# Guarded mini camera quadcopter

## Who it is for
- First-time pilots aged 14 and up, flying indoors and in still air.
- Our brand sells online. Early crashes and rough parcels cause most returns, so repairs must be possible at home.

## What it must do
- Send a 720p picture to a phone and hold its height hands-off.
- Play our tag game with our other craft: infrared, 940 nm, 38 kHz, hits from 5 m.
- Hover for 0.14 h on one charge.
- Lift at least 1.4 times its weight on a fresh battery.
- Keep a light touch, 2 N from a flat hand above, off the propellers. Stop all motors if a propeller is blocked.
- Survive a 1.5 m fall onto a wooden floor.
- Switch on and off from above, and show its state there.
- Let the customer change the battery by hand, and a propeller or motor with one small screwdriver and no soldering.

## Limits
- Ready to fly: no more than 180 x 165 x 40 mm, to fit our mailer's insert, and 80 g.
- Room temperature up to 35 °C, including standing on a table with the picture on.
- Battery: one 3.7 V lithium cell, charged off the craft by our USB charger. Its lead has a polarised BT2.0 connector (3 mm pitch, 9 A, 15 A in bursts). The battery must pass UN 38.3 for shipping.

## Volume, cost and maker
- 60,000 a year.
- Factory cost of US$14 or less, for a US$45 shop price.
- The maker is a toy moulder with hand assembly. Its machines don't fill broad walls under 0.7 mm, and we pay for at most one side slide in any mould.

---

**How large a propeller**

I budget 68 g ready to fly, so each rotor carries 17 g. I add a tenth for what the guarding takes from the airflow, which makes 19 g a rotor. In a 1.5 m fall the craft brings 0.068 × 9.81 × 1.5 = 1.0 J to the floor. Flight loads are small beside that, so the fall decides the structure.

The price decides the motors. Brushless ones each need a three-phase driver, while a brushed coreless motor needs one transistor and a diode. I take the 8.5 x 20 mm size, with 14,000 rpm a volt, 0.7 ohm and 0.68 mN·m an ampere. It is rated for 1.15 mN·m, and the propeller goes straight on its 1 mm shaft.

The 165 mm length limit would take two 82 mm guards in a row, with propellers of about 71 mm. For the same thrust, torque grows with diameter. A 60 mm propeller needs an estimated 1.0 mN·m in hover, so 71 mm needs 1.18 mN·m, which is over the rating. At 50 mm the same thrust takes (60/50)² = 1.44 times the speed. Lifting 1.4 times the weight would then need 35,800/14,000 + 1.8 × 0.7 = 3.8 V, more than the cell's nominal 3.7 V. I settle on 60 mm, with a pitch of 25 mm.

Hover is then about 21,000 rpm at 1.55 A. The motor needs 1.55 × 0.7 + 21,000/14,000 = 2.6 V, or 70% of the cell's 3.7 V. Four motors draw 4 × 1.55 × 0.7 = 4.3 A, and the electronics bring that to about 4.8 A, or 17.8 W. A 700 mAh cell lasts 0.7/4.8 = 0.146 h.

At full power, 2.5 A and 26,500 rpm take 3.64 V. Thrust follows speed squared, so it reaches (26.5/21)² = 1.59 times the weight. Almost no voltage is left over, so this reserve shrinks as the cell runs down.

**Four guards with a body between them**

The rotors stand 92 mm apart across and 78 mm along. Folding arms would save box space that I don't need, and would add four joints to break. The guards' lips are 70.6 mm across, which leaves 21.4 mm between left and right. Where the guards curve away the body can swell, so it is 31.4 mm wide in the middle. The 20 mm wide cell goes there, with the flight board above it.

Clip-on guards would be cheap to replace, but they add joints exactly where crashes land. I mould the guards, spokes, motor pods and upper body walls as one frame in PP. ABS is stiffer, but it is about 16% heavier and less forgiving of repeated bending. The bands are 0.8 mm thick and flare at the top. Their inside stands 2.3 mm from the blade tips, a little less at the cage lugs. The pods reach the ground and serve as feet.

Each motor is pushed down into its pod, where three crush ribs leave 8.3 mm for the 8.5 mm can. Slots let the pod spring. The two leads leave at the motor's foot, rise in a duct and follow a channel under the inboard spoke. A notch in the body's wall passes the motor's plug, so a motor is changed without soldering.

**Covering the blades without choking them**

Propellers and motors go in from above, so the upper guard is a separate cage. A fine mesh would keep fingers out but cost hover time that I can't spare. Two rings and three ribs cover only about 7.5% of the propeller's disc. The inner ring's underside is over 7 mm above the blades. The price is an open centre 38 mm across, and a finger can get through it. The controller therefore reads each motor's current, and cuts all four when a rotor has been blocked for 0.2 s. That comes only after the blade has struck, so the craft is sold with a warning, printed on the box and on the first page of the instructions: "Keep fingers away from turning propellers. The cages don't keep them out." If tests show that a strike cuts, the centre must be closed further.

Each cage snaps into three sockets with split pegs. The catches are open from below, so neither cage nor frame needs a slide.

**A battery that is also the belly**

A door in the hull with a loose pouch behind it means a door to lose and a soft cell in the customer's hands. I close the cell and its protection board in a welded ABS case that forms the belly itself. It hangs on four hooks and slides 4.6 mm forward onto a BT2.0 socket. The plug's nose is 4.3 mm long, so that travel draws it clear of the bulkhead before the pack drops. A barb holds the pack until a tab is pressed.

**Nose, heat and the power key**

The camera sits in an ABS bezel pressed into the nose, with foam behind it. The infrared emitter looks forward below it, and the receiver looks down through the belly. The hull's two nose holes lie in one direction, so one slide forms both.

The video module gives off 1 W. A bent aluminium saddle clamps it through a soft pad, between vents in the belly and in the deck. Saddle and module offer about 1,700 mm². At 12 W/m²K that means 1/(12 × 0.0017) = 49 K over the air.

One clear polycarbonate piece under the canopy's ridge is both lamp window and power button. The canopy is red ABS, for its gloss and for firm screw threads.

At this volume all the plastic pieces are injection moulded, with walls mostly of 0.8 to 1 mm. The blades are 0.75 mm thick over much of their length, because the maker can't fill them much thinner.

**Assembly and repair**

Camera, infrared parts and battery socket go into the hull. The frame follows with its motors in place, then the video module under its saddle and the flight board. The clear key stands through the board into the frame and lines it up before two screws go in. Those screws run on into the hull. Leads are plugged from above, and the canopy closes with five screws from below. Propellers and cages follow, and the battery slides in last.

To change a motor, the customer slides off the battery, undoes the five screws and frees the cage with the screwdriver. The propeller pulls off, the lead unplugs and the motor comes up out of its pod. The board stays put.

**Against the brief**

- Size: met, 163 x 149 x 36 mm within 180 x 165 x 40 mm.
- Mass: to be tested against 80 g, since 68 g is only a budget. Extra grams cost hover time first: 5 g more would leave about 0.13 h.
- Hover, 0.14 h: 0.146 h on paper, with the cell run flat. The motors' diodes take that to about 0.14 h with nothing in reserve, so I expect a miss. It needs a larger cell or a lighter craft, then a test.
- Lift: 1.59 times the weight calculated at 3.7 V, before losses in leads, connectors and switches, yet to be worked out. To be tested, also on a part-used cell.
- 2 N touch: to be tested. I estimate that 3 to 4 N bends the cage into the blades' plane, and nothing backs its outer ring. If it fails, the ribs must be deeper.
- Blocked-rotor stop, height hold and 5 m tag range: to be tested. The receiver looks down, square to a level shot, so it probably has to face outward.
- 1.5 m fall: to be tested, after the stress from 1.0 J in spokes and bands is worked out.
- 720p picture: met by the bought camera and encoder.
- Power control: met, with button and lamp in one place on top.
- Heat: about 84 °C at the saddle in a 35 °C room. The warmer air inside adds to that. The module's limit must be got from its maker, and the fins sized to it. To be tested.
- Battery: change by hand met, and it fits one way up only. The 4.8 A hover and 10.4 A burst currents are within the connector's 9 and 15 A. The controller must also limit a burst's length, which it doesn't yet. UN 38.3 is to be tested. Whether the plug mates with our USB charger's lead is to be checked.
- Repairs: one screwdriver and no soldering. Whether the propeller lets go before the motor leaves its pod is to be tested. If not, the hub must grip less.
- Moulds: met. Only the hull has a slide, and broad walls stay above 0.7 mm.
- Cost: not costed; US$14 needs quotes for parts and moulds. Brushed direct drive, the one-piece frame and a single slide in the whole set of moulds serve it.

design.py (build123d, millimetres) builds the pieces and their assembly, and ends with product, the parts list, where each made piece names the folder of its shop programs. Its other words: bodies: what moves as one, the first standing still; joins: how the copies of a body hold; joints: a tree, each at 0 in the pose drawn; stops: copies that meet at the end of a range; cables: drawn only; order: each copy with the way it comes from, and how far; show: about six seconds of the product at work; yearly: how many are made in a year; spec: the ratings, loads, sizes and flows of such a product; drives: what moves each axis; tools: tool points with their payload; balances: it walks, flies, swims or balances. Part 1 of 2:

FILE: design.py
"""Caged mini camera quadcopter. The nose points to -y; +x is the craft's own left."""
import math
from functools import cache

from build123d import *

WALL, DRAFT, PLAY = 0.9, 1, 0.2
LEAN = math.tan(math.radians(DRAFT))
UP = (Align.CENTER, Align.CENTER, Align.MIN)
ACROSS = (-25, 25)  # wider than the body

# Rotors: side, end, hand (1 is anticlockwise from above), angle of the blades
ROTOR_X, ROTOR_Y = 46, 39
ROTORS = {"front left": (1, -1, -1, 57), "front right": (-1, -1, 1, 122), "rear right": (-1, 1, -1, 57), "rear left": (1, 1, 1, 122)}

# Coreless motor 8520
MOTOR_D, MOTOR_L, MOTOR_Z, SHAFT_D, SHAFT_OUT = 8.5, 20, 1.4, 1, 5
CAN_WALL, CAP_H, SLEEVE_R, SLEEVE_Z, BUSH_R, BUSH_L = 0.4, 1, 1.4, 6, 1, 1.8

# Propeller, 60 across with a pitch of 25. Blade rows: radius, chord in plan, how far the leading edge stands above the trailing one, thickness
HUB_D, HUB_Z, HUB_TOP, BLADE_Z, CAMBER = 4.3, 21.9, 30, 25.6, 0.04
HUB_BORE, HUB_GRIP_D, HUB_GRIP_L = 1.02, 0.88, 1.5
BLADE = [(1, 3, 1.8, 1.2), (4.5, 5, 2.4, 1.05), (8, 7.1, 2.7, 0.9), (12, 8.1, 2.5, 0.8), (16, 8, 2, 0.75),
         (20, 7.3, 1.5, 0.75), (24, 6.2, 1, 0.75), (27, 5, 0.7, 0.75), (29, 3.7, 0.5, 0.7), (30, 1.8, 0.25, 0.6)]
BLADE_EDGE, BLADE_NOSE, BLADE_TAIL = 0.25, 1.2, 1.6  # the land at the parting; the lengths over which the nose rounds and the tail thins to it
CHORD_SHARES = (0, 0.02, 0.07, 0.16, 0.3, 0.5, 0.65, 0.78, 0.89, 1)
PIP_D, BLADE_PIP_R, SPOKE_PIP_R = 1.2, 6, 9  # a pip marks the anticlockwise propellers and their pods

# Guard, as it stands at the front left. Spoke rows: radius, underside, top
BAND_R, BAND_T, BAND_Z, FLARE_Z, LIP_R = 33.1, 0.8, 21.5, 26, 35.3
DECK_Z, DECK_T = 29, 0.8
BAND_MIDDLE = [(BAND_R - 0.4, BAND_Z - 1), (BAND_R - 0.25, FLARE_Z + 0.5), (BAND_R + 0.4, DECK_Z - 1.2), (LIP_R - 0.5, DECK_Z - 0.4)]
ARM_ANGLE, LUG_ANGLE = 150, 90
SPOKE = [(4.7, 11.4, 17), (12, 12.2, 17.6), (19, 14.1, 19), (26, 17, 21.4), (32.8, 21.1, 24.6)]
SPOKE_W, ARM_W, SPOKE_FLARE = 2, 3.3, 0.9
POD_R, POD_TOP, POD_WAIST, POD_FOOT_R, POD_SLOT_W, POD_SLOT_TOP = 5.4, 18, 11.8, 3.9, 2, 10
POD_BORE, GRIP_D, POD_LEDGE_R = 8.52, 8.3, 2.8  # the 8.5 can is gripped by three crush ribs
DUCT_R, DUCT_Z = 7.5, 1.8
CHANNEL_W, LEAD_NOTCH_W, LEAD_NOTCH_Z = 1.55, 3.9, 25  # the notch passes a motor's plug
GROOVE_R, GROOVE_Z = 5.7, 11  # the leads run down it as the motor is pressed in
LEAD_D, PINCH_W, PINCH_R = 0.75, 1.3, (11, 20, 29)  # ribs in the arm pinch the two motor leads
LUG_R, LUG_W, LUG_Z = (32.7, 36.9), 3.8, 24
PEG_R, PEG_W, PRONG_T, PEG_PLAY, BARB, BARB_Z = (33.3, 35.55), 1.8, 0.75, 0.05, 0.45, 25.5

# Cage. It keeps light touches off the blades; if a harder push stops a blade, the board cuts the motors
INNER_RING_R, INNER_RING_TOP, OUTER_RING_R, OUTER_RING_TOP = 20.3, 36, 31.7, 33.5
RING_W, RING_H, RIB_W, LEG_W, FOOT_W = 1.3, 1.6, 1.5, 5, 3

# Hull
HULL_HALF, END_HALF = 15.7, 8.8
NOSE_Y, NOSE_CORNER_Y, TAIL_Y, TAIL_CORNER_Y = -61.7, -58.5, 51, 48
BELLY_Z, BELLY_R, CREASE_Z, SEAM_Z, TUCK = 2.5, 80, 12.5, 20.5, 1.7
NOSE_STRIP_W = 0.9
LENS_Z, BEZEL_D, BEZEL_Y, BEZEL_LIP = 23.3, 8.2, -62.6, 1.3
HOLDER_Y, HOLDER_W, CAMERA_W, CAMERA_T, BARREL_D = (-58.2, -54.2), 10.5, 8, 3, 5.6
CAMERA_GRIP, BEZEL_GRIP, CRUSH_R, CRUSH_SPAN = 0.05, 0.04, 0.4, 5  # crush ribs in and on the bezel: interference a side, radius, base of the spacing, to which 1.6 is added inside and 1 outside
PAD, PAD_SQUEEZED = (8, 6, 2), 1.3  # foam behind the camera
BACK_WALL_Y, BACK_WALL_RAMP = HOLDER_Y[1] + PAD_SQUEEZED, 0.8
EMITTER_Y, EMITTER_Z, EMITTER_D, CHIN_R = -47, 9.1, 3, 2.9
EMITTER_STOP_Y = -41.2
RECEIVER_Y, RECEIVER_Z, RECEIVER_D = -33, 7.4, 5
ROOF_WINDOWS = [(7, (-10, 4)), (20, (3, 14.4)), (7, (17.4, 36))]  # in the battery bay's roof: width, span
ROOF_RIB_Y = 15.9  # it carries the roof at the pack's rear hooks
VENT_W, BELLY_VENTS, TAIL_VENTS = 1.3, ((6.6, 9.2), (-41.5, -23)), ((5, 7.4), (37, 43.5))  # each side's places, span

# Middle of the frame
FRAME_ENDS = (-57, 46)
FLOOR_Z = SEAM_Z + WALL
DECK = [(8, -49.5), (14, -49.5), (29, -20), (29, 20), (13, 44.5), (8, 44.5)]
TIES = [(-45.5, -24.5), (25.5, 36.5)]  # where a band runs so close to the body's wall that the two are one
CROSSBARS = [(BACK_WALL_Y, -42.6), (-2.6, 2.6), (28, 32), (38.5, FRAME_ENDS[1] - 0.1)]
DECK_VENTS = ((-7.6, -5, 4.6, 7.2), (17, 24.5))  # warm air leaves under the canopy's shoulders: places, span

# Canopy. Roof rows: y, ridge, half width at the crease, height of the crease. Wing rows: x, front, rear, crown
ROOF = [(-63, 32.3, 9.5, 29.4), (-44, 33.8, 6.9, 32.1), (-25, 35, 5.6, 33.9), (-5, 35.7, 5.2, 34.8),
        (14, 35.7, 5.5, 34.6), (33, 34.6, 6.9, 33), (52, 32.4, 9.4, 29.8)]
ROOF_T, FLANK_SLOPE = 1, 0.44
WING = [(6, -29, 26, 32.8), (17, -19, 17, 33.8), (24, -12.2, 11, 32.5), (32, -7.2, 7, 31.5)]
WING_EDGE_Z = 30.3
SLOT_Y, SLOT_L, SLOT_W, KEY_TOP, KEY_SLOPE = 30, 14.5, 2.3, 34.6, 0.08  # the key lies under the line of the ridge
COLLAR_Z, KEY_FLOAT, KEY_TRAVEL = 31.8, 0.3, 0.15  # the float keeps the canopy from pressing the switch
FLANGE_Z = COLLAR_Z - KEY_FLOAT
KEY_LEGS, KEY_LEG_D, KEY_LEG_Z, KEY_STOP = [(0, SLOT_Y + end * 6) for end in (-1, 1)], 1.7, 19, 0.7  # the room under the legs lets the switch close and end the stroke

# Screws for plastics, 1.7 x 7
SCREW_L, PILOT_D, CLEAR_D, BOARD_HOLE_D, BOSS_D, WELL_D, CUP_Z = 7, 1.3, 2.1, 1.9, 3.4, 3.7, 24
NOSE_SCREWS, TAIL_SCREW = [(side * 7.3, -46) for side in (-1, 1)], (0, 41.5)
BODY_SCREWS = [*NOSE_SCREWS, TAIL_SCREW]
WING_SCREWS = [(side * 20.5, 0) for side in (-1, 1)]
BOARD_SCREWS = [(side * 9.7, 0) for side in (-1, 1)]

# Battery pack: the belly behind the seam
PACK_FRONT, RIM_Z, PACK_TOP = -18, 13.6, 14.6
BAY_Z = PACK_TOP + PLAY
PACK_REAR, PACK_TRAVEL, PACK_PLAY = 33.4, 4.6, 0.05
DIRECTOR_W, DIRECTOR_H = 0.4, 0.3  # the ridge at which the lid's weld starts; it is drawn as moulded, and melts into the case's rim
HOOKS, HOOK_W, HOOK_T, HOOK_LEAD = [(side * 6.8, y) for side in (-1, 1) for y in (-12, 21)], 3.2, 1.2, 0.8
LID_PADS = [(side * 10.4, y) for side in (-1, 1) for y in (-14.5, 29.5)]  # they take up the play under the bay's roof
LATCH_Y, LATCH_L, LATCH_W, LATCH_H, TONGUE_W, TAB_Z = 47, 2.2, 4, 1, 8, 8.5
TAB_Y = (LATCH_Y + 1, LATCH_Y + 2.1)
LATCH_TRAVEL, STOP_T, STOP_Z, STOP_SLOPE = 1.3, 1.2, 6.5, 15  # tongue and tab move so far to the latch's stop; its thickness, and the height and angle of its lower edge
STOP_Y, STOP_TOP = TAB_Y[0] - LATCH_TRAVEL, RIM_Z - LATCH_TRAVEL
GRIP_Y, GRIP_PITCH, GRIP_RIBS, GRIP_RIB = 22, 2.4, 5, (12, 1, 0.4)
CELL, CELL_Y, CELL_STOP_X = (20, 45, 9), 9.3, 7.2
CELL_Z, CELL_FRONT = BELLY_Z + WALL, CELL_Y - CELL[1] / 2
# BT2.0 pair: width, height and chamfer of both housings, and of the plug's nose. The two chamfers on one side polarise it
HOUSING, PLUG_NOSE = (6.4, 3.8, 1.1), (5.1, 2.5, 0.75)
PLUG_L, PLUG_NOSE_L, SOCKET_L, POLE_X, POLE_D, TAIL_L = 2.5, 4.3, 6, 1.5, 1, 1.1
PLUG_Z, SOCKET_Y = RIM_Z - HOUSING[1] / 2, PACK_FRONT - PLAY - WALL - 0.15
PROTECTION = (16, 0.8, 4.4)  # the cell's protection board
PROTECTION_Y, PROTECTION_Z = PACK_FRONT + PLUG_L + PROTECTION[1] / 2, RIM_Z - 0.1 - PROTECTION[2]

# Boards and what stands on them
BOARD_Z, BOARD_T = FLOOR_Z + 1, 0.8
BOARD_TOP = BOARD_Z + BOARD_T
BOARD_EDGE = [(9.5, -17), (12, -14), (12, 13.5), (9.5, 16.5), (9.5, 36), (7.5, 38.5)]
REST_X, REST_Y = 11, 12.8
PITCH, HEADER_H, HEADER_D, MATED_H = 1.25, 4.2, 3.2, 5  # Molex PicoBlade
MOTOR_HEADERS = {name: (side * 9.6, end * 9, end * 90) for name, (side, end, *_) in ROTORS.items()}
VIDEO_HEADER, INFRARED_HEADER = (5.4, -14.4, 0), (-5.2, -14.4, 0)
SUPPLY_Y, BAROMETER_AT, AERIAL_AT, LAMP_Y, SWITCH_H = -9.8, (0, 8), (7.5, 31.5), 27, 2.5
POLE_HOLE_D, KEY_HOLE_D = POLE_D + 0.2, KEY_LEG_D + 0.4
BAROMETER_FOAM, FOAM_CORNER = (6, 6, 3), 1

# Video module and its heat spreader. 1 W leaves through 1700 mm2, between the belly's vents and the deck's: 50 K at 12 W/m2K
VIDEO, VIDEO_Y, CHIP_H = (14, 22, 0.8), -32.5, 0.9
VIDEO_TOP, VIDEO_ENDS = FLOOR_Z + VIDEO[2], (VIDEO_Y - VIDEO[1] / 2, VIDEO_Y + VIDEO[1] / 2)
THERMAL_PAD, THERMAL_SQUEEZED = (8, 13, 1), 0.8
SPREADER_T, SPREADER_L, SPREADER_Y, SPREADER_Z = 0.4, 18, -33, VIDEO_TOP + CHIP_H + THERMAL_SQUEEZED
FIN_X, FIN_W, FIN_DROP, FIN_BEND_R, EAR_W, EAR_X, EAR_HOLE_D = 7.7, 6, 15.5, 0.4, 4.4, 9.6, 2
SPREADER_SCREWS = [(side * EAR_X, SPREADER_Y) for side in (-1, 1)]
SPREADER_PILOT_Z = SPREADER_Z + SPREADER_T - SCREW_L - 0.6


# ---------------------------------------------------------------- shared forms
def block(x, y, z, taper=0, hanging=False):
    """A block between limits, drafted from its foot, or from its top if it hangs."""
    with BuildPart() as p:
        with BuildSketch(Plane.XY.offset(z[hanging])):
            with Locations((sum(x) / 2, sum(y) / 2)):
                Rectangle(abs(x[1] - x[0]), abs(y[1] - y[0]))
        extrude(amount=z[not hanging] - z[hanging], taper=taper)
    return p.part


def about(middle, size):
    return middle - size / 2, middle + size / 2


def posts(places, d, tip, root, draft=DRAFT):
    """Round bosses or core pins, d across at the tip and growing toward the root."""
    radii = [d / 2 + abs(tip - root) * math.tan(math.radians(draft)), d / 2]
    with BuildPart() as p:
        with Locations(*[(x, y, min(tip, root)) for x, y in places]):
            if draft:
                Cone(*(radii if tip > root else radii[::-1]), abs(tip - root), align=UP)
            else:
                Cylinder(d / 2, abs(tip - root), align=UP)
    return p.part


def turned(profile):
    with BuildPart() as p:
        with BuildSketch(Plane.XZ):
            Polygon(*profile, align=None)
        revolve()
    return p.part


def crush_ribs(grip_d, r, root, end, lead, angle):
    """Three straight round ribs that leave grip_d between them, and run out to a point over the length of lead."""
    tip = end + math.copysign(lead, end - root)
    with BuildPart() as p:
        with PolarLocations(grip_d / 2 + r, 3, angle):
            add(turned([(0, root), (r, root), (r, end), (r / 5, tip), (0, tip)]))
    return p.part


def pilots(places, floor_z, mouth):
    """Blind holes for the screws, with a lead-in."""
    way = math.copysign(1, mouth - floor_z)
    with BuildPart() as p:
        add(posts(places, PILOT_D, floor_z, mouth, 0.5))
        add(posts(places, PILOT_D, mouth - 0.3 * way, mouth + 0.1 * way, 40))
    return p.part


def keyed(section, span, play=0.0, open_by=0.0):
    """The polarised section of the BT2.0 pair, along y. open_by makes it a notch that is open upward."""
    x, z, corner = section[0] / 2 + play, section[1] / 2 + play, section[2]
    half = [(x - corner, -z), (x, corner - z), (x + open_by * LEAN, z + open_by)]
    with BuildPart() as p:
        with BuildSketch(Plane.XZ.offset(-span[1])):
            Polygon(*half, *[(-u, v) for u, v in half[::-1]], align=None)
        extrude(amount=span[1] - span[0])
    return p.part


def facing_forward(y, z):
    return Plane(origin=(0, y, z), x_dir=(1, 0, 0), z_dir=(0, -1, 0))


def hull_plan(z, inset):
    """Two arcs a side, and a V at the nose and at the tail."""
    waist = (HULL_HALF - inset, 0)
    nose, tail = (END_HALF - 0.85 * inset, NOSE_CORNER_Y + 0.75 * inset), (END_HALF - 0.85 * inset, TAIL_CORNER_Y - 0.75 * inset)
    with BuildSketch(Plane.XY.offset(z)) as plan:
        with BuildLine():
            TangentArc(waist, nose, tangent=(0, -1))
            Line(nose, (0, NOSE_Y + 1.07 * inset))
            TangentArc(waist, tail, tangent=(0, 1))
            Line(tail, (0, TAIL_Y - 1.07 * inset))
            mirror(about=Plane.YZ)
        make_face()
        fillet([v for v in plan.vertices() if abs(v.Y) > 1], 0.8)
    return plan.sketch


@cache
def skin(inset=0.0):
    """The body's sides: drafted above the crease, tucked in below it."""
    levels = [(BELLY_Z - 1, TUCK), (CREASE_Z, (DECK_Z - CREASE_Z) * LEAN), (DECK_Z + 8, -8 * LEAN)]
    with BuildPart() as p:
        loft([hull_plan(z, inset + lean) for z, lean in levels], ruled=True)
    return p.part


@cache
def roof(drop=0.0):
    """All under the canopy's ridge, its two top facets and its two flanks."""
    with BuildPart() as p:
        for y, ridge, crease_x, crease_z in ROOF:
            half = [(crease_x, crease_z - drop), (20, crease_z - drop - FLANK_SLOPE * (20 - crease_x)), (20, 0)]
            with BuildSketch(Plane.XZ.offset(-y)):
                Polygon((0, ridge - drop), *[(-x, z) for x, z in half], *half[::-1], align=None)
        loft()
    return p.part


@cache
def wings(drop=0.0):
    """The canopy's two shoulders, each in three steps. With a drop: the room under them."""
    rows = [*WING[:-1], (WING[-1][0] + 0.3 * drop, *WING[-1][1:])]
    with BuildPart() as p:
        for x, front, rear, crown in rows:
            front, rear, edge, foot = front + 1.3 * drop, rear - 1.3 * drop, WING_EDGE_Z - 0.8 * drop, DECK_Z - 2 - drop
            pull = edge + (crown - drop - edge) / 0.75
            with BuildSketch(Plane.YZ.offset(x)):
                with BuildLine():
                    Bezier((front, edge), (front + 0.45 * (rear - front), pull), (rear - 0.18 * (rear - front), pull), (rear, edge))
                    Polyline((rear, edge), (rear + 0.1, foot), (front - 0.1, foot), (front, edge))
                make_face()
        loft(ruled=True)
        mirror(about=Plane.YZ)
    return p.part


def belly(inset=0.0):
    """All above the belly's curve, which rises from the battery's seam to the nose."""
    with BuildPart() as p:
        with BuildSketch(Plane.YZ):
            with Locations((PACK_FRONT, BELLY_Z + BELLY_R)):
                Circle(BELLY_R - inset)
        extrude(amount=20, both=True)
    return p.part


def chin(r, front):
    """The pod under the nose that holds the infrared emitter."""
    with BuildPart() as p:
        with BuildSketch(facing_forward(front, EMITTER_Z)):
            with BuildLine():
                ThreePointArc((-r, 0), (0, -r), (r, 0))
                Polyline((r, 0), (r + 0.05, 2.8), (-r - 0.05, 2.8), (-r, 0))
            make_face()
        extrude(amount=front - EMITTER_Y - 9)
    return p.part


# ---------------------------------------------------------------- canopy
def canopy_room(drop):
    """The hollow under the canopy, open at the nose, the tail and the shoulders' tips."""
    with BuildPart() as p:
        add(skin(WALL * drop))
        add(block(about(0, 2 * (END_HALF - WALL * drop)), (NOSE_Y - 1, TAIL_Y + 0.6), (DECK_Z - 3, DECK_Z + 8)))
        add(roof(drop), mode=Mode.INTERSECT)
        add(wings(drop))
    return p.part


def make_canopy():
    """The red shell. Five bosses take its screws, and a collar with a lead-in guides the light key."""
    with BuildPart() as fittings:
        add(posts(BODY_SCREWS, BOSS_D, FLOOR_Z, DECK_Z + 7, 0.5))
        with BuildSketch(Plane.XY.offset(COLLAR_Z)):
            with Locations((0, SLOT_Y)):
                SlotOverall(SLOT_L + 2 * WALL, SLOT_W + 2 * WALL, rotation=90)
        extrude(amount=5, taper=-DRAFT)
        add(roof(ROOF_T / 2), mode=Mode.INTERSECT)
        add(posts(WING_SCREWS, BOSS_D, CUP_Z + WALL, DECK_Z + 3.5, 0.5))
    with BuildPart() as p:
        loft([hull_plan(DECK_Z - 1, -0.05), hull_plan(DECK_Z + 8, 9 * LEAN - 0.05)], ruled=True)
        add(roof(), mode=Mode.INTERSECT)
        add(wings())
        split(bisect_by=Plane.XY.offset(DECK_Z))
        add(canopy_room(ROOF_T), mode=Mode.SUBTRACT)
        add(fittings.part)
        add(pilots(NOSE_SCREWS, DECK_Z + 1.2, FLOOR_Z), mode=Mode.SUBTRACT)
        add(pilots([TAIL_SCREW], DECK_Z + 3, FLOOR_Z), mode=Mode.SUBTRACT)
        add(pilots(WING_SCREWS, DECK_Z + 2.8, CUP_Z + WALL), mode=Mode.SUBTRACT)
        with BuildSketch(Plane.XY.offset(COLLAR_Z - 1)):
            with Locations((0, SLOT_Y)):
                SlotOverall(SLOT_L, SLOT_W, rotation=90)
        extrude(amount=6, taper=-0.5, mode=Mode.SUBTRACT)
        with BuildSketch(Plane.XY.offset(COLLAR_Z)):
            with Locations((0, SLOT_Y)):
                SlotOverall(SLOT_L + 0.8, SLOT_W + 0.8, rotation=90)
        extrude(amount=1, taper=30, mode=Mode.SUBTRACT)
    return p.part


def make_light_key():
    """The clear bar in the tail: it shows the status lamp and presses the power switch. Its two legs stand in the frame, which guides it; they also line the board up while it is screwed down."""
    with BuildPart() as p:
        with BuildSketch(Plane.XY.offset(FLANGE_Z)):
            with Locations((0, SLOT_Y)):
                SlotOverall(SLOT_L - 0.35, SLOT_W - 0.35, rotation=90)
        extrude(amount=6, taper=0.5)
        split(bisect_by=Plane(origin=(0, SLOT_Y, KEY_TOP), z_dir=(0, KEY_SLOPE, 1)), keep=Keep.BOTTOM)
        fillet(p.faces().sort_by(Axis.Z)[-1].edges(), 0.4)
        with BuildSketch(Plane.XY.offset(FLANGE_Z)):  # flange, stem, light pipe and legs
            with Locations((0, SLOT_Y)):
                SlotOverall(SLOT_L + 1.6, SLOT_W + 1.6, rotation=90)
        extrude(amount=-1.1, taper=DRAFT)
        add(posts([(0, SLOT_Y)], 1.8, BOARD_TOP + SWITCH_H, FLANGE_Z - 1))
        add(posts([(0, LAMP_Y)], 1.8, BOARD_TOP + 2, FLANGE_Z - 1))
        add(posts(KEY_LEGS, KEY_LEG_D, KEY_LEG_Z, FLANGE_Z - 1, 0.5))
        chamfer(p.edges().group_by(Axis.Z)[0], 0.3)
    return p.part


# ---------------------------------------------------------------- frame
def spoke(width, rows=SPOKE, flare=0.0):
    """A spoke along x, round on top, that sweeps up from the pod to the band and widens by flare into both."""
    with BuildPart() as p:
        for k, (r, low, high) in enumerate(rows):
            foot = (width + flare * (k in (0, len(rows) - 1))) / 2
            top = foot - 0.08
            with BuildSketch(Plane.YZ.offset(r)):
                with BuildLine():
                    Polyline((-top, high - 0.7 * top), (-foot, low), (foot, low), (top, high - 0.7 * top))
                    ThreePointArc((top, high - 0.7 * top), (0, high), (-top, high - 0.7 * top))
                make_face()
        loft()
    return p.part


def lead_channel():
    """The way of a motor's leads along x, open below: up the pod's duct and along the arm."""
    _, low, high = SPOKE[0]
    rows = [(GROOVE_R + WALL + 0.1, low - 3, high - WALL), *[(r + 1.3, under - 3, top - WALL + 0.3 * (k > 0)) for k, (r, under, top) in enumerate(SPOKE[1:])]]
    with BuildPart() as p:
        add(spoke(CHANNEL_W + 0.15, rows))
        add(block((GROOVE_R + WALL, DUCT_R + 1), about(0, CHANNEL_W + 0.2), (-1, high - WALL - 0.2), 0.5))
        with Locations(*[(r, way * (PINCH_W / 2 + 0.4)) for r in PINCH_R for way in (-1, 1)]):
            Cylinder(0.4, DECK_Z, align=UP, mode=Mode.SUBTRACT)
    return p.part


def lead_groove():
    """The groove in the upper part of a pod's bore."""
    return Rot(Z=ARM_ANGLE) * block((2, GROOVE_R), about(0, CHANNEL_W + 0.45), (GROOVE_Z - 0.3, POD_TOP + 0.2), 0.6, True)


def pod_bore():
    """The motor's seat, drafted, with a lead-in and three crush ribs."""
    top = POD_BORE / 2 + 0.16
    with BuildPart() as p:
        add(turned([(0, MOTOR_Z), (POD_BORE / 2, MOTOR_Z), (top, POD_TOP - 0.6), (top + 0.3, POD_TOP + 0.1), (0, POD_TOP + 0.1)]))
        add(crush_ribs(GRIP_D, 0.4, MOTOR_Z - 0.5, POD_TOP - 2.2, 1.4, ARM_ANGLE + 22), mode=Mode.SUBTRACT)
    return p.part


def pod_slots():
    """Three slots that let the pod spring, and a fourth that opens the bore and its floor into the leads' duct."""
    with BuildPart() as p:
        with PolarLocations(0, 3, LUG_ANGLE):
            add(block((2, POD_R + 1), about(0, POD_SLOT_W + 0.2), (-1, POD_SLOT_TOP), 0.6))
        with Locations(Rot(Z=ARM_ANGLE)):
            add(block((2, DUCT_R + 0.5), about(0, CHANNEL_W + 0.3), (-1, GROOVE_Z), 0.5))
    return p.part


def lug():
    """The boss on a band that takes a cage's leg, with the rib that runs down the band's inside."""
    with BuildPart() as p:
        with BuildSketch(Plane.XY.offset(DECK_Z)):
            with Locations((sum(LUG_R) / 2, 0)):
                RectangleRounded(LUG_R[1] - LUG_R[0], LUG_W, 1.2)
        extrude(amount=LUG_Z - DECK_Z, taper=0.6)
        add(block((BAND_R - BAND_T - 0.15, BAND_R - 0.2), about(0, LUG_W - 1), (BAND_Z, DECK_Z), 0.6))
    return p.part


def lug_socket():
    """The peg's hole, with a lead-in above and a step below for the barb."""
    inner, outer, width = PEG_R[0] - PEG_PLAY, PEG_R[1] + PEG_PLAY, PEG_W + 2 * PEG_PLAY
    with BuildPart() as p:
        add(block((inner - 0.3, outer + 0.3), about(0, width + 0.4), (DECK_Z - 0.35, DECK_Z), 44, True))
        add(block((inner, outer), about(0, width), (LUG_Z - 0.5, DECK_Z), -0.6, True))
        add(block((inner + 1, outer + BARB), about(0, width + 0.12), (LUG_Z - 0.5, BARB_Z + 0.1), -0.6, True))
    return p.part


def duct():
    """The rib on a pod's inboard side, and the hump that closes the pod's mouth behind the leads' groove."""
    with BuildPart() as p:
        add(block((POD_BORE / 2 + 0.2, DUCT_R), about(0, ARM_W + 0.3), (DUCT_Z, POD_WAIST), 0.6, True))
        fillet(p.faces().sort_by(Axis.Z)[0].edges().sort_by(Axis.X)[-1], 1.5)
        add(block((POD_BORE / 2 + 0.1, GROOVE_R + WALL + 0.15), about(0, ARM_W + 0.4), (POD_WAIST, POD_TOP - 0.1), 0.6))
        fillet(p.faces().sort_by(Axis.Z)[-1].edges().sort_by(Axis.X)[-1], 0.6)
    return p.part


@cache
def guard():
    """Band, three lugs, three spokes and the motor pod, about the rotor's axis."""
    inside, outside, lip = (BAND_R - BAND_T + 0.1, FLARE_Z), (BAND_R + 0.1, FLARE_Z), (LIP_R - 0.02, DECK_Z - 0.7)
    ankle = (POD_R - 0.25, 2)
    with BuildPart() as p:
        with BuildSketch(Plane.XZ):
            with BuildLine():
                Polyline(inside, (BAND_R - BAND_T, BAND_Z), (BAND_R, BAND_Z), outside)
                TangentArc(outside, lip, tangent=(LEAN, 1))
                Polyline(lip, (LIP_R, DECK_Z), (LIP_R - BAND_T, DECK_Z))
                TangentArc(inside, (LIP_R - BAND_T, DECK_Z), tangent=(LEAN, 1))
            make_face()
            with BuildLine():
                Polyline(ankle, (POD_R, POD_WAIST), (POD_R - 0.08, POD_TOP), (POD_LEDGE_R, POD_TOP), (POD_LEDGE_R + 0.05, 0), (POD_FOOT_R, 0))
                TangentArc(ankle, (POD_FOOT_R, 0), tangent=(-0.03, -1))
            make_face()
        revolve()
        with PolarLocations(0, 3, LUG_ANGLE):
            add(lug())
            add(lug_socket(), mode=Mode.SUBTRACT)
        with PolarLocations(0, 2, ARM_ANGLE + 120, 240):
            add(spoke(SPOKE_W, flare=SPOKE_FLARE))
        with Locations(Rot(Z=ARM_ANGLE)):
            add([spoke(ARM_W), duct()])
            add(lead_channel(), mode=Mode.SUBTRACT)
        add([pod_bore(), pod_slots(), lead_groove()], mode=Mode.SUBTRACT)
    return p.part


def on_guard(shape, side, end):
    """A form about the front left rotor's axis, brought to any of the four."""
    shape = shape.mirror(Plane.XZ) if end > 0 else shape
    return Pos(side * ROTOR_X, end * ROTOR_Y) * (shape.mirror(Plane.YZ) if side < 0 else shape)


def lead_notch():
    """Where a motor's leads pass from the arm through the body's wall. Its plug goes through too, so a motor is changed with only the canopy off."""
    return Rot(Z=ARM_ANGLE) * block((BAND_R + 1, BAND_R + 6), about(0, LEAD_NOTCH_W), (SEAM_Z - 1, LEAD_NOTCH_Z), DRAFT)


def deck():
    """The web from the body to the lips of two guards, and the bridge between their lugs."""
    lug_y = ROTOR_Y - sum(LUG_R) / 2
    with BuildPart() as p:
        with BuildSketch(Plane.XY.offset(DECK_Z)):
            Polygon(*DECK, align=None)
            with Locations((ROTOR_X, 0)):
                Rectangle(LUG_W + 3, 9)
                with GridLocations(LUG_W + 6.4, 0, 2, 1):
                    Circle(3.3, mode=Mode.SUBTRACT)
                with GridLocations(0, 2 * lug_y, 1, 2):
                    Rectangle(LUG_W - 0.6, LUG_R[1] - LUG_R[0] - 0.8, mode=Mode.SUBTRACT)
            with Locations((ROTOR_X, -ROTOR_Y), (ROTOR_X, ROTOR_Y)):
                Circle(LIP_R - 0.6, mode=Mode.SUBTRACT)
            places, span = DECK_VENTS
            with Locations(*[(sum(span) / 2, y) for y in places]):
                SlotOverall(span[1] - span[0], VENT_W, mode=Mode.SUBTRACT)
        extrude(amount=-DECK_T)
        add(block(about(ROTOR_X, 1.1), about(0, 2 * (ROTOR_Y - LUG_R[1]) + 0.6), (LUG_Z, DECK_Z - 0.1), 0.6, True))
    return p.part


def ties():
    within_band = turned([(0, SEAM_Z), *BAND_MIDDLE, (BAND_MIDDLE[-1][0], DECK_Z), (0, DECK_Z)])
    with BuildPart() as p:
        for span in TIES:
            add(block((END_HALF, HULL_HALF + 1), span, (BAND_Z, DECK_Z - 0.1), DRAFT, True))
        add([on_guard(within_band, 1, end) for end in (-1, 1)], mode=Mode.SUBTRACT)
    return p.part


def nest_post(at, turn, width):
    """A post at an edge of the video module, with a lead-in. The module lies toward its -x."""
    top = VIDEO_TOP + 0.8
    with BuildPart() as p:
        with BuildSketch(Plane.XZ):
            Polygon((0.1, SEAM_Z), (1.1, SEAM_Z), (1.05, top), (0.6, top), (0.12, VIDEO_TOP), align=None)
        extrude(amount=width / 2, both=True)
    return Pos(*at) * Rot(Z=turn) * p.part


def floor():
    """Half of the crossbars, of the wall behind the camera and of the video module's nest."""
    width = (-1, ACROSS[1])
    with BuildPart() as p:
        for span in [*CROSSBARS, about(SPREADER_Y, EAR_W)]:
            add(block(width, span, (SEAM_Z, FLOOR_Z)))
        add(block((-1, 2.5), (VIDEO_ENDS[0], VIDEO_ENDS[1] + 1.1), (SEAM_Z, FLOOR_Z)))
        add(block(width, (BACK_WALL_Y, BACK_WALL_Y + 1.1), (FLOOR_Z, LENS_Z + 3), 0.5))
        with BuildSketch(Plane.YZ):  # the ramp that squeezes the camera's foam as the frame comes down
            Polygon((BACK_WALL_Y, SEAM_Z), (BACK_WALL_Y + BACK_WALL_RAMP, SEAM_Z), (BACK_WALL_Y, FLOOR_Z), align=None)
        extrude(amount=ACROSS[1], both=True, mode=Mode.SUBTRACT)
        add([nest_post((VIDEO[0] / 2, SPREADER_Y), 0, 2.4), nest_post((4, VIDEO_ENDS[0]), -90, 2), nest_post((0, VIDEO_ENDS[1]), 90, 3)])
        add(skin(WALL / 2), mode=Mode.INTERSECT)
    return p.part


def make_frame():
    """Four guards with their pods, in one piece with the upper part of the body's walls."""
    lip_notch = Rot(Z=ARM_ANGLE) * block((BAND_R + 0.7, BAND_R + 2.4), about(0, 2.6), (FLARE_Z, DECK_Z + 1))
    with BuildPart() as p:
        add(skin())
        add(block((0, ACROSS[1]), FRAME_ENDS, (SEAM_Z, DECK_Z), 0.5), mode=Mode.INTERSECT)
        add([on_guard(guard(), 1, end) for end in (-1, 1)])
        add([deck(), ties()])
        add(skin(WALL), mode=Mode.SUBTRACT)
        add(floor())
        add([on_guard(notch, 1, end) for notch in (lead_notch(), lip_notch) for end in (-1, 1)], mode=Mode.SUBTRACT)
        split(bisect_by=Plane.YZ)
        mirror(about=Plane.YZ)
        # Cups for the canopy's bosses, pads under the board, and the light key's sockets on their ribs, which also carry the board
        add(posts(WING_SCREWS, BOSS_D + 0.25 + 2 * WALL, CUP_Z, DECK_Z - 0.1))
        add(posts(WING_SCREWS, BOSS_D + 0.25, CUP_Z + WALL, DECK_Z + 1), mode=Mode.SUBTRACT)
        add(posts(BOARD_SCREWS, BOSS_D + 0.4, BOARD_Z, SEAM_Z + 0.1))
        add(block(about(0, KEY_LEG_D + 0.6), [y for _, y in KEY_LEGS], (SEAM_Z, FLOOR_Z)))
        add(block(about(0, WALL), [y for _, y in KEY_LEGS], (SEAM_Z - 2.4, SEAM_Z + 0.1), DRAFT, True))
        for tip in (BOARD_Z, KEY_LEG_Z - KEY_STOP - WALL):
            add(posts(KEY_LEGS, KEY_LEG_D + PLAY + 2 * WALL, tip, SEAM_Z + WALL / 2))
        add(posts(KEY_LEGS, KEY_LEG_D + PLAY, KEY_LEG_Z - KEY_STOP, BOARD_Z + 1, 0.5), mode=Mode.SUBTRACT)
        add(block((-REST_X, REST_X), about(SLOT_Y, WALL), (SEAM_Z - 2.5, SEAM_Z + 0.1), DRAFT, True))
        # Bosses for the heat spreader, and the pips at the anticlockwise pods
        for tip in (SPREADER_Z, SPREADER_PILOT_Z - WALL):
            add(posts(SPREADER_SCREWS, BOSS_D, tip, SEAM_Z + WALL / 2))
        add(pilots(SPREADER_SCREWS, SPREADER_PILOT_Z, SPREADER_Z), mode=Mode.SUBTRACT)
        add(posts([(side * ROTOR_X, end * (ROTOR_Y + SPOKE_PIP_R)) for side, end, hand, _ in ROTORS.values() if hand > 0], PIP_D, SPOKE[0][1] - 0.1, SPOKE[1][1] + 1))
        # Two fingers keep the battery socket and the infrared receiver down; a third fills the gap between the emitter and its stop
        add(block(about(0, 1.15), (EMITTER_Y + 1, EMITTER_STOP_Y - 0.1), (EMITTER_Z - 0.6, SEAM_Z + 0.1), 0.6, True))
        add(block(about(0, 1.15), about(SOCKET_Y - 3.5, 3.6), (RIM_Z + 0.1, SEAM_Z + 0.1), DRAFT, True))
        add(block(about(RECEIVER_D / 2, 1.25), about(RECEIVER_Y, 3), (RECEIVER_Z + 1 + PLAY, SEAM_Z + 0.1), 0.6, True))
        add(posts([*BODY_SCREWS, *BOARD_SCREWS, *WING_SCREWS], CLEAR_D, CUP_Z + 1, SEAM_Z - 1, 0), mode=Mode.SUBTRACT)
    return p.part


def cage_top(r):
    """Height of the cone on which the cage's rings and ribs lie."""
    return INNER_RING_TOP + (OUTER_RING_TOP - INNER_RING_TOP) * (r - INNER_RING_R) / (OUTER_RING_R - INNER_RING_R)


def make_cage():
    """Two rings and three ribs, cut from one dome. Each rib runs on into a leg with a split peg.
    The plain prong bears on the socket, so the barbed one stays engaged however the dome bends; a screwdriver from below frees it."""
    inside, knee_r, tip_z = INNER_RING_R - RING_W - 1, OUTER_RING_R + 0.6, LUG_Z + 0.2
    knee, heel, instep = (knee_r, cage_top(knee_r)), (knee_r - 0.6, cage_top(knee_r - 0.6) - RING_H), (PEG_R[0], DECK_Z)
    slit = (PEG_R[0] + PRONG_T, PEG_R[1] - PRONG_T)
    rib = [(INNER_RING_R - 0.5, RIB_W / 2), (OUTER_RING_R - 0.5, RIB_W / 2), (OUTER_RING_R - 0.5, LEG_W / 2), (PEG_R[1] - 0.2, FOOT_W / 2), (LUG_R[1], FOOT_W / 2)]
    with BuildPart() as p:
        with BuildSketch(Plane.XZ):
            with BuildLine():
                Polyline(knee, (INNER_RING_R, INNER_RING_TOP), (inside, INNER_RING_TOP),
                         (inside, INNER_RING_TOP - RING_H), (INNER_RING_R, INNER_RING_TOP - RING_H), heel)
                RadiusArc(knee, (PEG_R[1], DECK_Z), 4.8)
                RadiusArc(heel, instep, 3.6)
                Polyline((PEG_R[1], DECK_Z), (PEG_R[1], BARB_Z), (PEG_R[1] + BARB, BARB_Z), (PEG_R[1] + BARB, BARB_Z - 0.3), (PEG_R[1] - 0.15, tip_z),
                         (slit[1] + 0.04, tip_z), (slit[1] - 0.04, DECK_Z - 0.1), (slit[0] + 0.04, DECK_Z - 0.1), (slit[0] - 0.04, tip_z),
                         (PEG_R[0] + 0.25, tip_z), (PEG_R[0] + 0.05, tip_z + 0.4), instep)
            make_face()
        revolve()
        with BuildSketch(Plane.XY.offset(LUG_Z)) as plan:
            for r in (OUTER_RING_R, INNER_RING_R):
                Circle(r)
                Circle(r - RING_W, mode=Mode.SUBTRACT)
            with PolarLocations(0, 3, LUG_ANGLE):
                Polygon(*[(r, -w) for r, w in rib], *rib[::-1], align=None)
            roots = [v for edge in plan.edges().filter_by(GeomType.LINE) for v in edge.vertices() if math.hypot(v.X, v.Y) < OUTER_RING_R + 0.1]
            fillet(roots, 1.8)
        extrude(amount=INNER_RING_TOP, mode=Mode.INTERSECT)
        with PolarLocations(0, 3, LUG_ANGLE):  # the peg is narrower than the foot, which stops on the lug
            for way in (-1, 1):
                add(block((BAND_R - 1, LUG_R[1] + 1), (way * (PEG_W / 2 - 0.05), way * LEG_W), (LUG_Z, DECK_Z), 0.6), mode=Mode.SUBTRACT)
    return p.part


# ---------------------------------------------------------------- propellers
def camber_line(hand, chord, rise, share):
    """y and z of a blade's middle line at that share of the chord from the leading edge."""
    return hand * chord * (0.5 - share), BLADE_Z + rise * (0.5 - share) + 4 * CAMBER * chord * share * (1 - share)


def half_thickness(chord, thick, share):
    """An ellipse at the nose, and a parabola at the tail."""
    nose = max(1 - share * chord / min(BLADE_NOSE, 0.35 * chord), 0)
    tail = max(1 - (1 - share) * chord / min(BLADE_TAIL, 0.65 * chord), 0)
    return (BLADE_EDGE + (thick - BLADE_EDGE) * math.sqrt(1 - nose ** 2) * (1 - tail ** 2)) / 2


def propeller(hand):
    """Two cambered aerofoil blades, round at the nose and thin at the tail, on a bullet hub."""
    shoulder, floor_z = (HUB_D / 2 - 0.03, HUB_TOP - 2.6), MOTOR_Z + MOTOR_L + SHAFT_OUT
    with BuildPart() as blade:
        for r, chord, rise, thick in BLADE:
            rows = [(*camber_line(hand, chord, rise, share), half_thickness(chord, thick, share)) for share in CHORD_SHARES]
            back, face = ([(y, z + way * half) for y, z, half in rows] for way in (1, -1))
            with BuildSketch(Plane.YZ.offset(r)):
                with BuildLine():
                    for points in (back, face):
                        add(Edge.make_spline([Vector(point) for point in points], parameters=[math.sqrt(share) for share in CHORD_SHARES]))
                    for end in (0, -1):
                        Line(face[end], back[end])
                make_face()
        loft()
        if hand > 0:
            add(posts([(BLADE_PIP_R, 0)], PIP_D, BLADE_Z - 0.7, BLADE_Z + 0.15))
    with BuildPart() as p:
        with BuildSketch(Plane.XZ):
            with BuildLine():
                Polyline((0.4, HUB_TOP), (0, HUB_TOP), (0, floor_z), (HUB_BORE / 2, floor_z), (HUB_BORE / 2, HUB_Z + 0.3),
                         (HUB_BORE / 2 + 0.3, HUB_Z), (HUB_D / 2 - 0.1, HUB_Z), (HUB_D / 2, BLADE_Z), shoulder)
                TangentArc(shoulder, (0.4, HUB_TOP), tangent=(-LEAN, 1))
            make_face()
        revolve()
        with PolarLocations(0, 2):
            add(blade.part)
        add(crush_ribs(HUB_GRIP_D, 0.15, floor_z + 0.1, floor_z - HUB_GRIP_L, 0.5, 90))
    return p.part


def make_propeller_cw():
    return propeller(-1)


def make_propeller_ccw():
    return propeller(1)


# ---------------------------------------------------------------- lower hull
def bay(grow=0.0):
    """The room of the battery pack and all behind it."""
    return block(ACROSS, (PACK_FRONT - PLAY - grow - 0.25, TAIL_Y + 5), (0, BAY_Z + grow), DRAFT)


def plug_way(play):
    """The notch in the bulkhead: it passes the nose of the pack's plug, and keeps the socket back."""
    return Pos(Z=PLUG_Z) * keyed(PLUG_NOSE, (SOCKET_Y - 1, PACK_FRONT + 1.5), play, 4)


@cache
def hull_room(inset):
    with BuildPart() as p:
        add(skin(inset))
        add(belly(inset), mode=Mode.INTERSECT)
        add(skin(inset) & block(ACROSS, (PACK_FRONT, TAIL_Y + 5), (BAY_Z, 45)))
        add(bay(inset), mode=Mode.SUBTRACT)
    return p.part


def nose_holes(length):
    """The bores of the bezel and the emitter, drafted toward the front."""
    with BuildPart() as p:
        for y, z, d in ((HOLDER_Y[0] + 0.5, LENS_Z, BEZEL_D + PLAY), (EMITTER_Y + 0.1, EMITTER_Z, EMITTER_D + PLAY)):
            with Locations(facing_forward(y, z)):
                Cone(d / 2, d / 2 + length * LEAN / 2, length, align=UP)
    return p.part


def camera_seat():
    """Ribs in the nose that stop the bezel and keep it level."""
    height = (CREASE_Z - 1.5, LENS_Z + 4)
    with BuildPart() as p:
        add(block((HOLDER_W / 2 - 0.1, HOLDER_W / 2 + 1.4), (NOSE_Y, HOLDER_Y[0] + 1.4), height, 0.5))
        add(block(about(0, HOLDER_W + PLAY), (HOLDER_Y[0], 0), (LENS_Z - HOLDER_W / 2, DECK_Z)), mode=Mode.SUBTRACT)
        add(block((BEZEL_D / 2 + 0.1, HOLDER_W / 2 + 0.5), (NOSE_Y, HOLDER_Y[0] + 0.1), height, 0.5))
        mirror(about=Plane.YZ)
    return p.part


def socket_pocket():
    """Three walls before the bulkhead that hold the battery socket, and a cradle that takes it one way up only."""
    front, width = SOCKET_Y - SOCKET_L, HOUSING[0]
    with BuildPart() as p:
        add(block(about(0, width + 2.4), (front - 1.2, PACK_FRONT), (BELLY_Z, RIM_Z), 0.5))
        add(block(about(0, width + PLAY + 0.05), (front - 0.1, PACK_FRONT + 1), (0, BAY_Z), 0.5, True), mode=Mode.SUBTRACT)
        add(block(about(0, width + 1), about(SOCKET_Y - SOCKET_L / 2, 1.05), (BELLY_Z, PLUG_Z - 0.7), 0.6))
        add(Pos(Z=PLUG_Z) * keyed(HOUSING, (front + 1, SOCKET_Y - 1)), mode=Mode.SUBTRACT)
        add(block(about(0, 2 * POLE_X + 1.8), about(front - 0.5, 3), (PLUG_Z - 1, BAY_Z + 1), DRAFT, True), mode=Mode.SUBTRACT)
    return p.part


def nose_strip():
    """The narrow strip down the point of the nose."""
    with BuildPart() as p:
        with BuildSketch(Plane.YZ):
            edge = [(NOSE_Y - 0.05 + (DECK_Z - z) * LEAN, z) for z in (CREASE_Z, DECK_Z + 5)]
            Polygon(*edge, *[(y + 0.6, z) for y, z in edge[::-1]], align=None)
        extrude(amount=NOSE_STRIP_W / 2, both=True)
        add(belly(), mode=Mode.INTERSECT)
    return p.part


def make_hull():
    """The belly up to the seam, with the whole nose and tail and the roof of the battery bay."""
    through_roof = (BAY_Z - 1, BAY_Z + 2)
    rests = [(side, end * REST_Y) for side in (-1, 1) for end in (-1, 1)]
    with BuildPart() as fittings:
        add([camera_seat(), socket_pocket()])
        add(posts(BODY_SCREWS, WELL_D + 2 * WALL, SEAM_Z, BELLY_Z))
        for x, y in NOSE_SCREWS:
            add(block((x, 2 * x), about(y, 4.6), (BELLY_Z, SEAM_Z), DRAFT))
        for side, y in rests:
            add(block((side * (REST_X - 0.2), side * HULL_HALF), about(y, 1.15), (BAY_Z, SEAM_Z), 0.6))
        add(block(ACROSS, about(ROOF_RIB_Y, WALL), (BAY_Z, BAY_Z + 3.4), 0.6))
        add(posts(BOARD_SCREWS, BOSS_D, SEAM_Z, BAY_Z))
        add(posts([(0, RECEIVER_Y)], RECEIVER_D + 2 * WALL, RECEIVER_Z, BELLY_Z))
        add(block(about(0, 1.05), (EMITTER_STOP_Y, RECEIVER_Y - RECEIVER_D / 2 - 0.6), (BELLY_Z, EMITTER_Z + 0.6), 0.6))
        add(hull_room(WALL / 2), mode=Mode.INTERSECT)
    with BuildPart() as p:
        add([hull_room(0), nose_strip()])
        add(roof(ROOF_T + PLAY), mode=Mode.INTERSECT)
        for side in (-1, 1):  # the canopy's rim lies on the corners
            add(block((side * (END_HALF - WALL - 0.1), side * HULL_HALF * 2), (NOSE_Y - 5, TAIL_Y + 5), (DECK_Z, DECK_Z + 10)), mode=Mode.SUBTRACT)
        add(block(ACROSS, (FRAME_ENDS[0] - 0.25, FRAME_ENDS[1] + 0.25), (SEAM_Z, DECK_Z + 10), 0.6, True), mode=Mode.SUBTRACT)
        add(hull_room(WALL), mode=Mode.SUBTRACT)
        # The emitter's pod, and the hood over its opening
        add(chin(CHIN_R, EMITTER_Y - 1.2) - (belly(WALL / 2) & block(ACROSS, (EMITTER_Y, 0), (0, SEAM_Z))))
        add(block(about(0, 2 * CHIN_R + 0.2), (EMITTER_Y - 8, EMITTER_Y), (BELLY_Z, EMITTER_Z + 2.7), DRAFT) & belly(WALL / 2))
        add(chin(CHIN_R - WALL, EMITTER_Y), mode=Mode.SUBTRACT)
        add(fittings.part)
        for side, y in rests:  # four tabs centre the frame and carry the board's edges
            add(block((side * REST_X, side * (HULL_HALF - WALL - 0.75)), about(y, 1), (SEAM_Z - 1, BOARD_Z), DRAFT))
        # Screw holes and the receiver's seat
        add(posts(BODY_SCREWS, WELL_D, SEAM_Z - WALL, 0), mode=Mode.SUBTRACT)
        add(posts(BODY_SCREWS, CLEAR_D, SEAM_Z + 1, SEAM_Z - 2, 0), mode=Mode.SUBTRACT)
        add(pilots(BOARD_SCREWS, BAY_Z + WALL + 0.1, SEAM_Z), mode=Mode.SUBTRACT)
        add(posts([(0, RECEIVER_Y)], RECEIVER_D + PLAY, RECEIVER_Z + 1, 0, 0), mode=Mode.SUBTRACT)
        # Openings for the pack's hooks, flared below, and for its barb and plug
        for x, y in HOOKS:
            rear = y + HOOK_T + PACK_TRAVEL + PLAY
            add(block(about(x, HOOK_W + 2 * PLAY), (y - 0.1, rear), through_roof), mode=Mode.SUBTRACT)
            add(block(about(x, HOOK_W + 2 * PLAY + WALL + 0.2), (y, rear + WALL / 2 + 0.1), (BAY_Z - 0.1, BAY_Z + WALL), 45), mode=Mode.SUBTRACT)
        for width, span in [*ROOF_WINDOWS, (LATCH_W + 2 * PLAY + 0.2, (LATCH_Y - LATCH_L - 0.1, LATCH_Y + 0.1))]:
            add(block(about(0, width), span, through_roof), mode=Mode.SUBTRACT)
        add(plug_way(0.15), mode=Mode.SUBTRACT)
        # Vents under the heat spreader's fins and behind the pack
        for (places, span), z in ((BELLY_VENTS, (0, EMITTER_Z)), (TAIL_VENTS, through_roof)):
            add([block(about(side * x, VENT_W), span, z) for x in places for side in (-1, 1)], mode=Mode.SUBTRACT)
        add(nose_holes(10), mode=Mode.SUBTRACT)
    return p.part


def flex_notch():
    return block(about(0, 5.6), (0, HOLDER_W), (-1, 1.2))

def make_bezel():
    """The stepped ring round the lens; its square back holds the camera. Crush ribs grip the camera inside it and the hull's ribs outside."""
    length = HOLDER_Y[1] - BEZEL_Y
    with BuildPart() as p:
        with BuildSketch():
            RectangleRounded(HOLDER_W, HOLDER_W, 0.8)
        extrude(amount=HOLDER_Y[1] - HOLDER_Y[0], taper=0.5)
        add(turned([(0, 1), (BEZEL_D / 2, 1), (BEZEL_D / 2 - 0.07, length - 0.3), (BEZEL_D / 2 - 0.35, length), (0, length)]))
        seat = [(0, 0), (BARREL_D / 2 + PLAY, 0), (BARREL_D / 2 + PLAY / 2, length - BEZEL_LIP), (2.5, length - BEZEL_LIP)]
        steps = [(2.5, length - 0.7), (2.8, length - 0.4), (3.05, length - 0.4), (3.3, length), (0, length)]
        add(turned(seat + steps), mode=Mode.SUBTRACT)
        add(block(about(0, CAMERA_W + 0.2), about(0, CAMERA_W + 0.2), (0, CAMERA_T), 0.5), mode=Mode.SUBTRACT)
        rib = [(0, 0.1), (CRUSH_R - 0.25, 0.1), (CRUSH_R, 0.9), (CRUSH_R, CAMERA_T + 0.1), (0, CAMERA_T + 0.1)]
        with PolarLocations(CAMERA_W / 2 - CAMERA_GRIP + CRUSH_R, 4), GridLocations(0, CRUSH_SPAN + 1.6, 1, 2):
            add(turned(rib))
        back = HOLDER_Y[1] - HOLDER_Y[0]
        rib = [(0, 0.1), (CRUSH_R, 0.1), (CRUSH_R, back - 0.4), (CRUSH_R - 0.25, back), (0, back)]
        with GridLocations(HOLDER_W + PLAY + 2 * (BEZEL_GRIP - CRUSH_R), CRUSH_SPAN + 1, 2, 2):
            add(turned(rib))
        add(flex_notch(), mode=Mode.SUBTRACT)
    return p.part


# ---------------------------------------------------------------- battery pack
def pack_form(inset, z):
    with BuildPart() as p:
        add(skin(inset))
        add(block(ACROSS, (PACK_FRONT + inset, PACK_REAR - inset), z, DRAFT, True), mode=Mode.INTERSECT)
    return p.part


def plug_notch(play):
    """The plug's seat in the front of the case, which takes it one way up only."""
    return Pos(Z=PLUG_Z) * keyed(HOUSING, (PACK_FRONT - 1, PACK_FRONT + WALL + 0.5), play, 1)


def latch_stop():
    """The fin behind the case on which the latch's tongue and tab land once the barb is free."""
    with BuildPart() as p:
        add(block(about(0, STOP_T), (PACK_REAR - WALL / 2, STOP_Y), (BELLY_Z, STOP_TOP), 0.6, True))
        split(bisect_by=Plane(origin=(0, STOP_Y, STOP_Z)).rotated((STOP_SLOPE, 0, 0)))
        fillet(p.faces().sort_by(Axis.Y)[-1].edges().sort_by(Axis.Z)[0], 0.5)
    return p.part


def make_battery_case():
    with BuildPart() as p:
        add(pack_form(0, (BELLY_Z, RIM_Z)))
        add(pack_form(WALL, (CELL_Z, RIM_Z)), mode=Mode.SUBTRACT)
        add(latch_stop())
        for side in (-1, 1):  # stops for the cell, slotted for the protection board
            add(block(about(side * CELL_STOP_X, 1.2), (PACK_FRONT + 0.5, CELL_FRONT - 0.1), (BELLY_Z + 0.5, RIM_Z - 0.4), 0.5))
        add(block(about(0, PROTECTION[0] + 1), about(PROTECTION_Y, PROTECTION[1] + PLAY), (PROTECTION_Z, RIM_Z), 0.6, True), mode=Mode.SUBTRACT)
        add(plug_notch(0.05), mode=Mode.SUBTRACT)
        add(block(about(0, 5.4), (CELL_FRONT - 1.1, CELL_FRONT - 0.05), (BELLY_Z + 0.5, RIM_Z - 0.6), 0.5))  # it keeps the plug's tails off the pouch
        with BuildSketch(Plane.XY.offset(BELLY_Z)):  # ribs for the thumb
            with Locations((0, GRIP_Y)), GridLocations(0, GRIP_PITCH, 1, GRIP_RIBS):
                SlotOverall(*GRIP_RIB[:2])
        extrude(amount=-GRIP_RIB[2], taper=10)
    return p.part


def hook():
    """One of the pack's hooks, about the foot of its front face. Its top is bevelled all round, so that it finds its opening from 1.4 aside."""
    toe, under = PACK_TRAVEL - 0.3, BAY_Z + WALL + PACK_PLAY
    top, eaves = under + HOOK_T, under + HOOK_T - HOOK_LEAD
    gable = [(HOOK_W / 2, PACK_TOP), (HOOK_W / 2, eaves), (HOOK_W / 2 - HOOK_LEAD, top)]
    with BuildPart() as p:
        with BuildSketch(Plane.YZ):
            Polygon((0, PACK_TOP), (HOOK_T + 0.2, PACK_TOP), (HOOK_T, eaves + 0.2), (HOOK_T - 0.6, top), (0.6 - toe, top), (-toe, eaves + 0.2),
                    (-toe, under + 0.3), (1 - toe, under), (0, under), align=None)
        extrude(amount=HOOK_W, both=True)
        with BuildSketch(Plane.XZ):
            Polygon(*gable, *[(-x, z) for x, z in gable[::-1]], align=None)
        extrude(amount=PACK_TRAVEL, both=True, mode=Mode.INTERSECT)
    return p.part


def pack_plan(z, inset):
    """The pack's outline, that far inside its rim."""
    with BuildSketch() as plan:
        add(hull_plan(0, inset + (DECK_Z - RIM_Z) * LEAN))
        with Locations((0, (PACK_FRONT + PACK_REAR) / 2)):
            Rectangle(ACROSS[1] * 2, PACK_REAR - PACK_FRONT - 2 * inset, mode=Mode.INTERSECT)
    return Pos(Z=z) * plan.sketch


def energy_director():
    """The sharp ridge under the lid's edge, over the middle of the case's rim."""
    with BuildPart() as p:
        for way, mode in ((-1, Mode.ADD), (1, Mode.SUBTRACT)):
            loft([pack_plan(RIM_Z - DIRECTOR_H, WALL / 2 + way * 0.02), pack_plan(RIM_Z, (WALL + way * DIRECTOR_W) / 2)], mode=mode)
        add(plug_notch(0.3), mode=Mode.SUBTRACT)
    return p.part


def make_battery_lid():
    """Four hooks hang the pack under the hull. The tongue's square barb keeps it forward; 3 N on the tab, toward the pack, draws the barb down."""
    with BuildPart() as p:
        add(pack_form(0, (RIM_Z, PACK_TOP)))
        add(block(about(0, TONGUE_W), (PACK_REAR - 1, TAB_Y[1]), (RIM_Z, PACK_TOP), DRAFT, True))
        add(block(about(0, TONGUE_W - 0.1), (TAB_Y[0], TAB_Y[1] - 0.05), (TAB_Z, RIM_Z), DRAFT, True))
        fillet(p.faces().sort_by(Axis.Z)[0].edges().filter_by(Axis.Y), 2)
        with BuildSketch(Plane.YZ):
            Polygon((LATCH_Y - LATCH_L, PACK_TOP), (LATCH_Y, PACK_TOP), (LATCH_Y, PACK_TOP + LATCH_H), (LATCH_Y - 0.6, PACK_TOP + LATCH_H), align=None)
        extrude(amount=LATCH_W / 2, both=True)
        add(posts(LID_PADS, 2, BAY_Z - PACK_PLAY, PACK_TOP, 45))
        for x, y in HOOKS:
            add(block(about(x, HOOK_W + 0.4), (y - PACK_TRAVEL + 0.1, y), (RIM_Z - 1, PACK_TOP + 1)), mode=Mode.SUBTRACT)
        with Locations(*HOOKS):
            add(hook())
        with BuildPart(mode=Mode.PRIVATE) as lips:  # they locate the lid in the case for the weld
            extrude(pack_plan(RIM_Z - 1, WALL + 0.1), amount=1.1, dir=(0, 0, 1))
            extrude(hull_plan(RIM_Z - 1, 2 * WALL + 0.4), amount=1.1, dir=(0, 0, 1), mode=Mode.SUBTRACT)
            add(block(ACROSS, (PACK_FRONT, GRIP_Y), (BELLY_Z, PACK_TOP)), mode=Mode.INTERSECT)
        add([lips.part, energy_director()])
    return p.part


# ---------------------------------------------------------------- boards and foam
def make_flight_board():
    with BuildPart() as p:
        with BuildSketch():
            Polygon(*BOARD_EDGE, *[(-x, y) for x, y in BOARD_EDGE[::-1]], align=None)
            with Locations(*BOARD_SCREWS):
                Circle(BOARD_HOLE_D / 2, mode=Mode.SUBTRACT)
            with Locations(*KEY_LEGS):
                Circle(KEY_HOLE_D / 2, mode=Mode.SUBTRACT)
            with Locations((-POLE_X, SUPPLY_Y), (POLE_X, SUPPLY_Y)):
                Circle(POLE_HOLE_D / 2, mode=Mode.SUBTRACT)
        extrude(amount=BOARD_T)
    return p.part


def make_heat_spreader():
    """An aluminium saddle that clamps the video module in its nest. Its four fins hang over the belly's vents."""
    root, outside = FIN_X - FIN_BEND_R, FIN_X + SPREADER_T
    with BuildPart() as p:
        with BuildSketch():
            Rectangle(2 * root, SPREADER_L)
            with GridLocations(2 * root, 0, 2, 1):  # relief beside the bends
                RectangleRounded(1.2, SPREADER_L - 2 * FIN_W, 0.3, mode=Mode.SUBTRACT)
            SlotOverall(2 * EAR_X + EAR_W, EAR_W)
            with GridLocations(2 * EAR_X, 0, 2, 1):
                Circle(EAR_HOLE_D / 2, mode=Mode.SUBTRACT)
        extrude(amount=SPREADER_T)
        with BuildSketch(Plane.XZ.offset(-SPREADER_L / 2), Plane.XZ.offset(SPREADER_L / 2 - FIN_W)):
            with BuildLine():
                RadiusArc((root, SPREADER_T), (outside, -FIN_BEND_R), FIN_BEND_R + SPREADER_T)
                Polyline((outside, -FIN_BEND_R), (outside, -FIN_DROP), (FIN_X, -FIN_DROP), (FIN_X, -FIN_BEND_R))
                RadiusArc((root, 0), (FIN_X, -FIN_BEND_R), FIN_BEND_R)
                Line((root, 0), (root, SPREADER_T))
            make_face()
            mirror(about=Plane.YZ)
        extrude(amount=FIN_W)
        fillet(p.edges().filter_by(Axis.X).group_by(Axis.Z)[0], FOAM_CORNER)
    return p.part


def foam(size):
    with BuildPart() as p:
        with BuildSketch():
            RectangleRounded(size[0], size[1], FOAM_CORNER)
        extrude(amount=size[2])
    return p.part


def make_foam_pad():
    return foam(PAD)


def make_thermal_pad():
    return foam(THERMAL_PAD)


def make_barometer_foam():
    return foam(BAROMETER_FOAM)


# ---------------------------------------------------------------- bought parts
def make_motor_can():
    r, bore = MOTOR_D / 2, MOTOR_D / 2 - CAN_WALL
    with BuildPart() as p:
        add(turned([(bore, CAP_H), (r, CAP_H), (r, MOTOR_L), (BUSH_R, MOTOR_L), (BUSH_R, SLEEVE_Z), (SLEEVE_R, SLEEVE_Z),
                    (SLEEVE_R, MOTOR_L - CAN_WALL), (bore, MOTOR_L - CAN_WALL)]))
        fillet(p.edges().filter_by(GeomType.CIRCLE).group_by(Axis.Z)[-1].sort_by(SortBy.RADIUS)[-1], 0.5)
    return p.part


def make_motor_end_cap():
    r, bore = MOTOR_D / 2 - 0.05, MOTOR_D / 2 - CAN_WALL
    with BuildPart() as p:
        add(turned([(0, 0), (r, 0), (r, CAP_H), (bore, CAP_H), (bore, 3.6), (3, 3.6), (3, 1.2), (0, 1.2)]))
        for way in (-1, 1):  # brushes
            add(block((-3.2, 3.2), (way * 0.95, way * 1.15), (2.4, 3.4)))
    return p.part
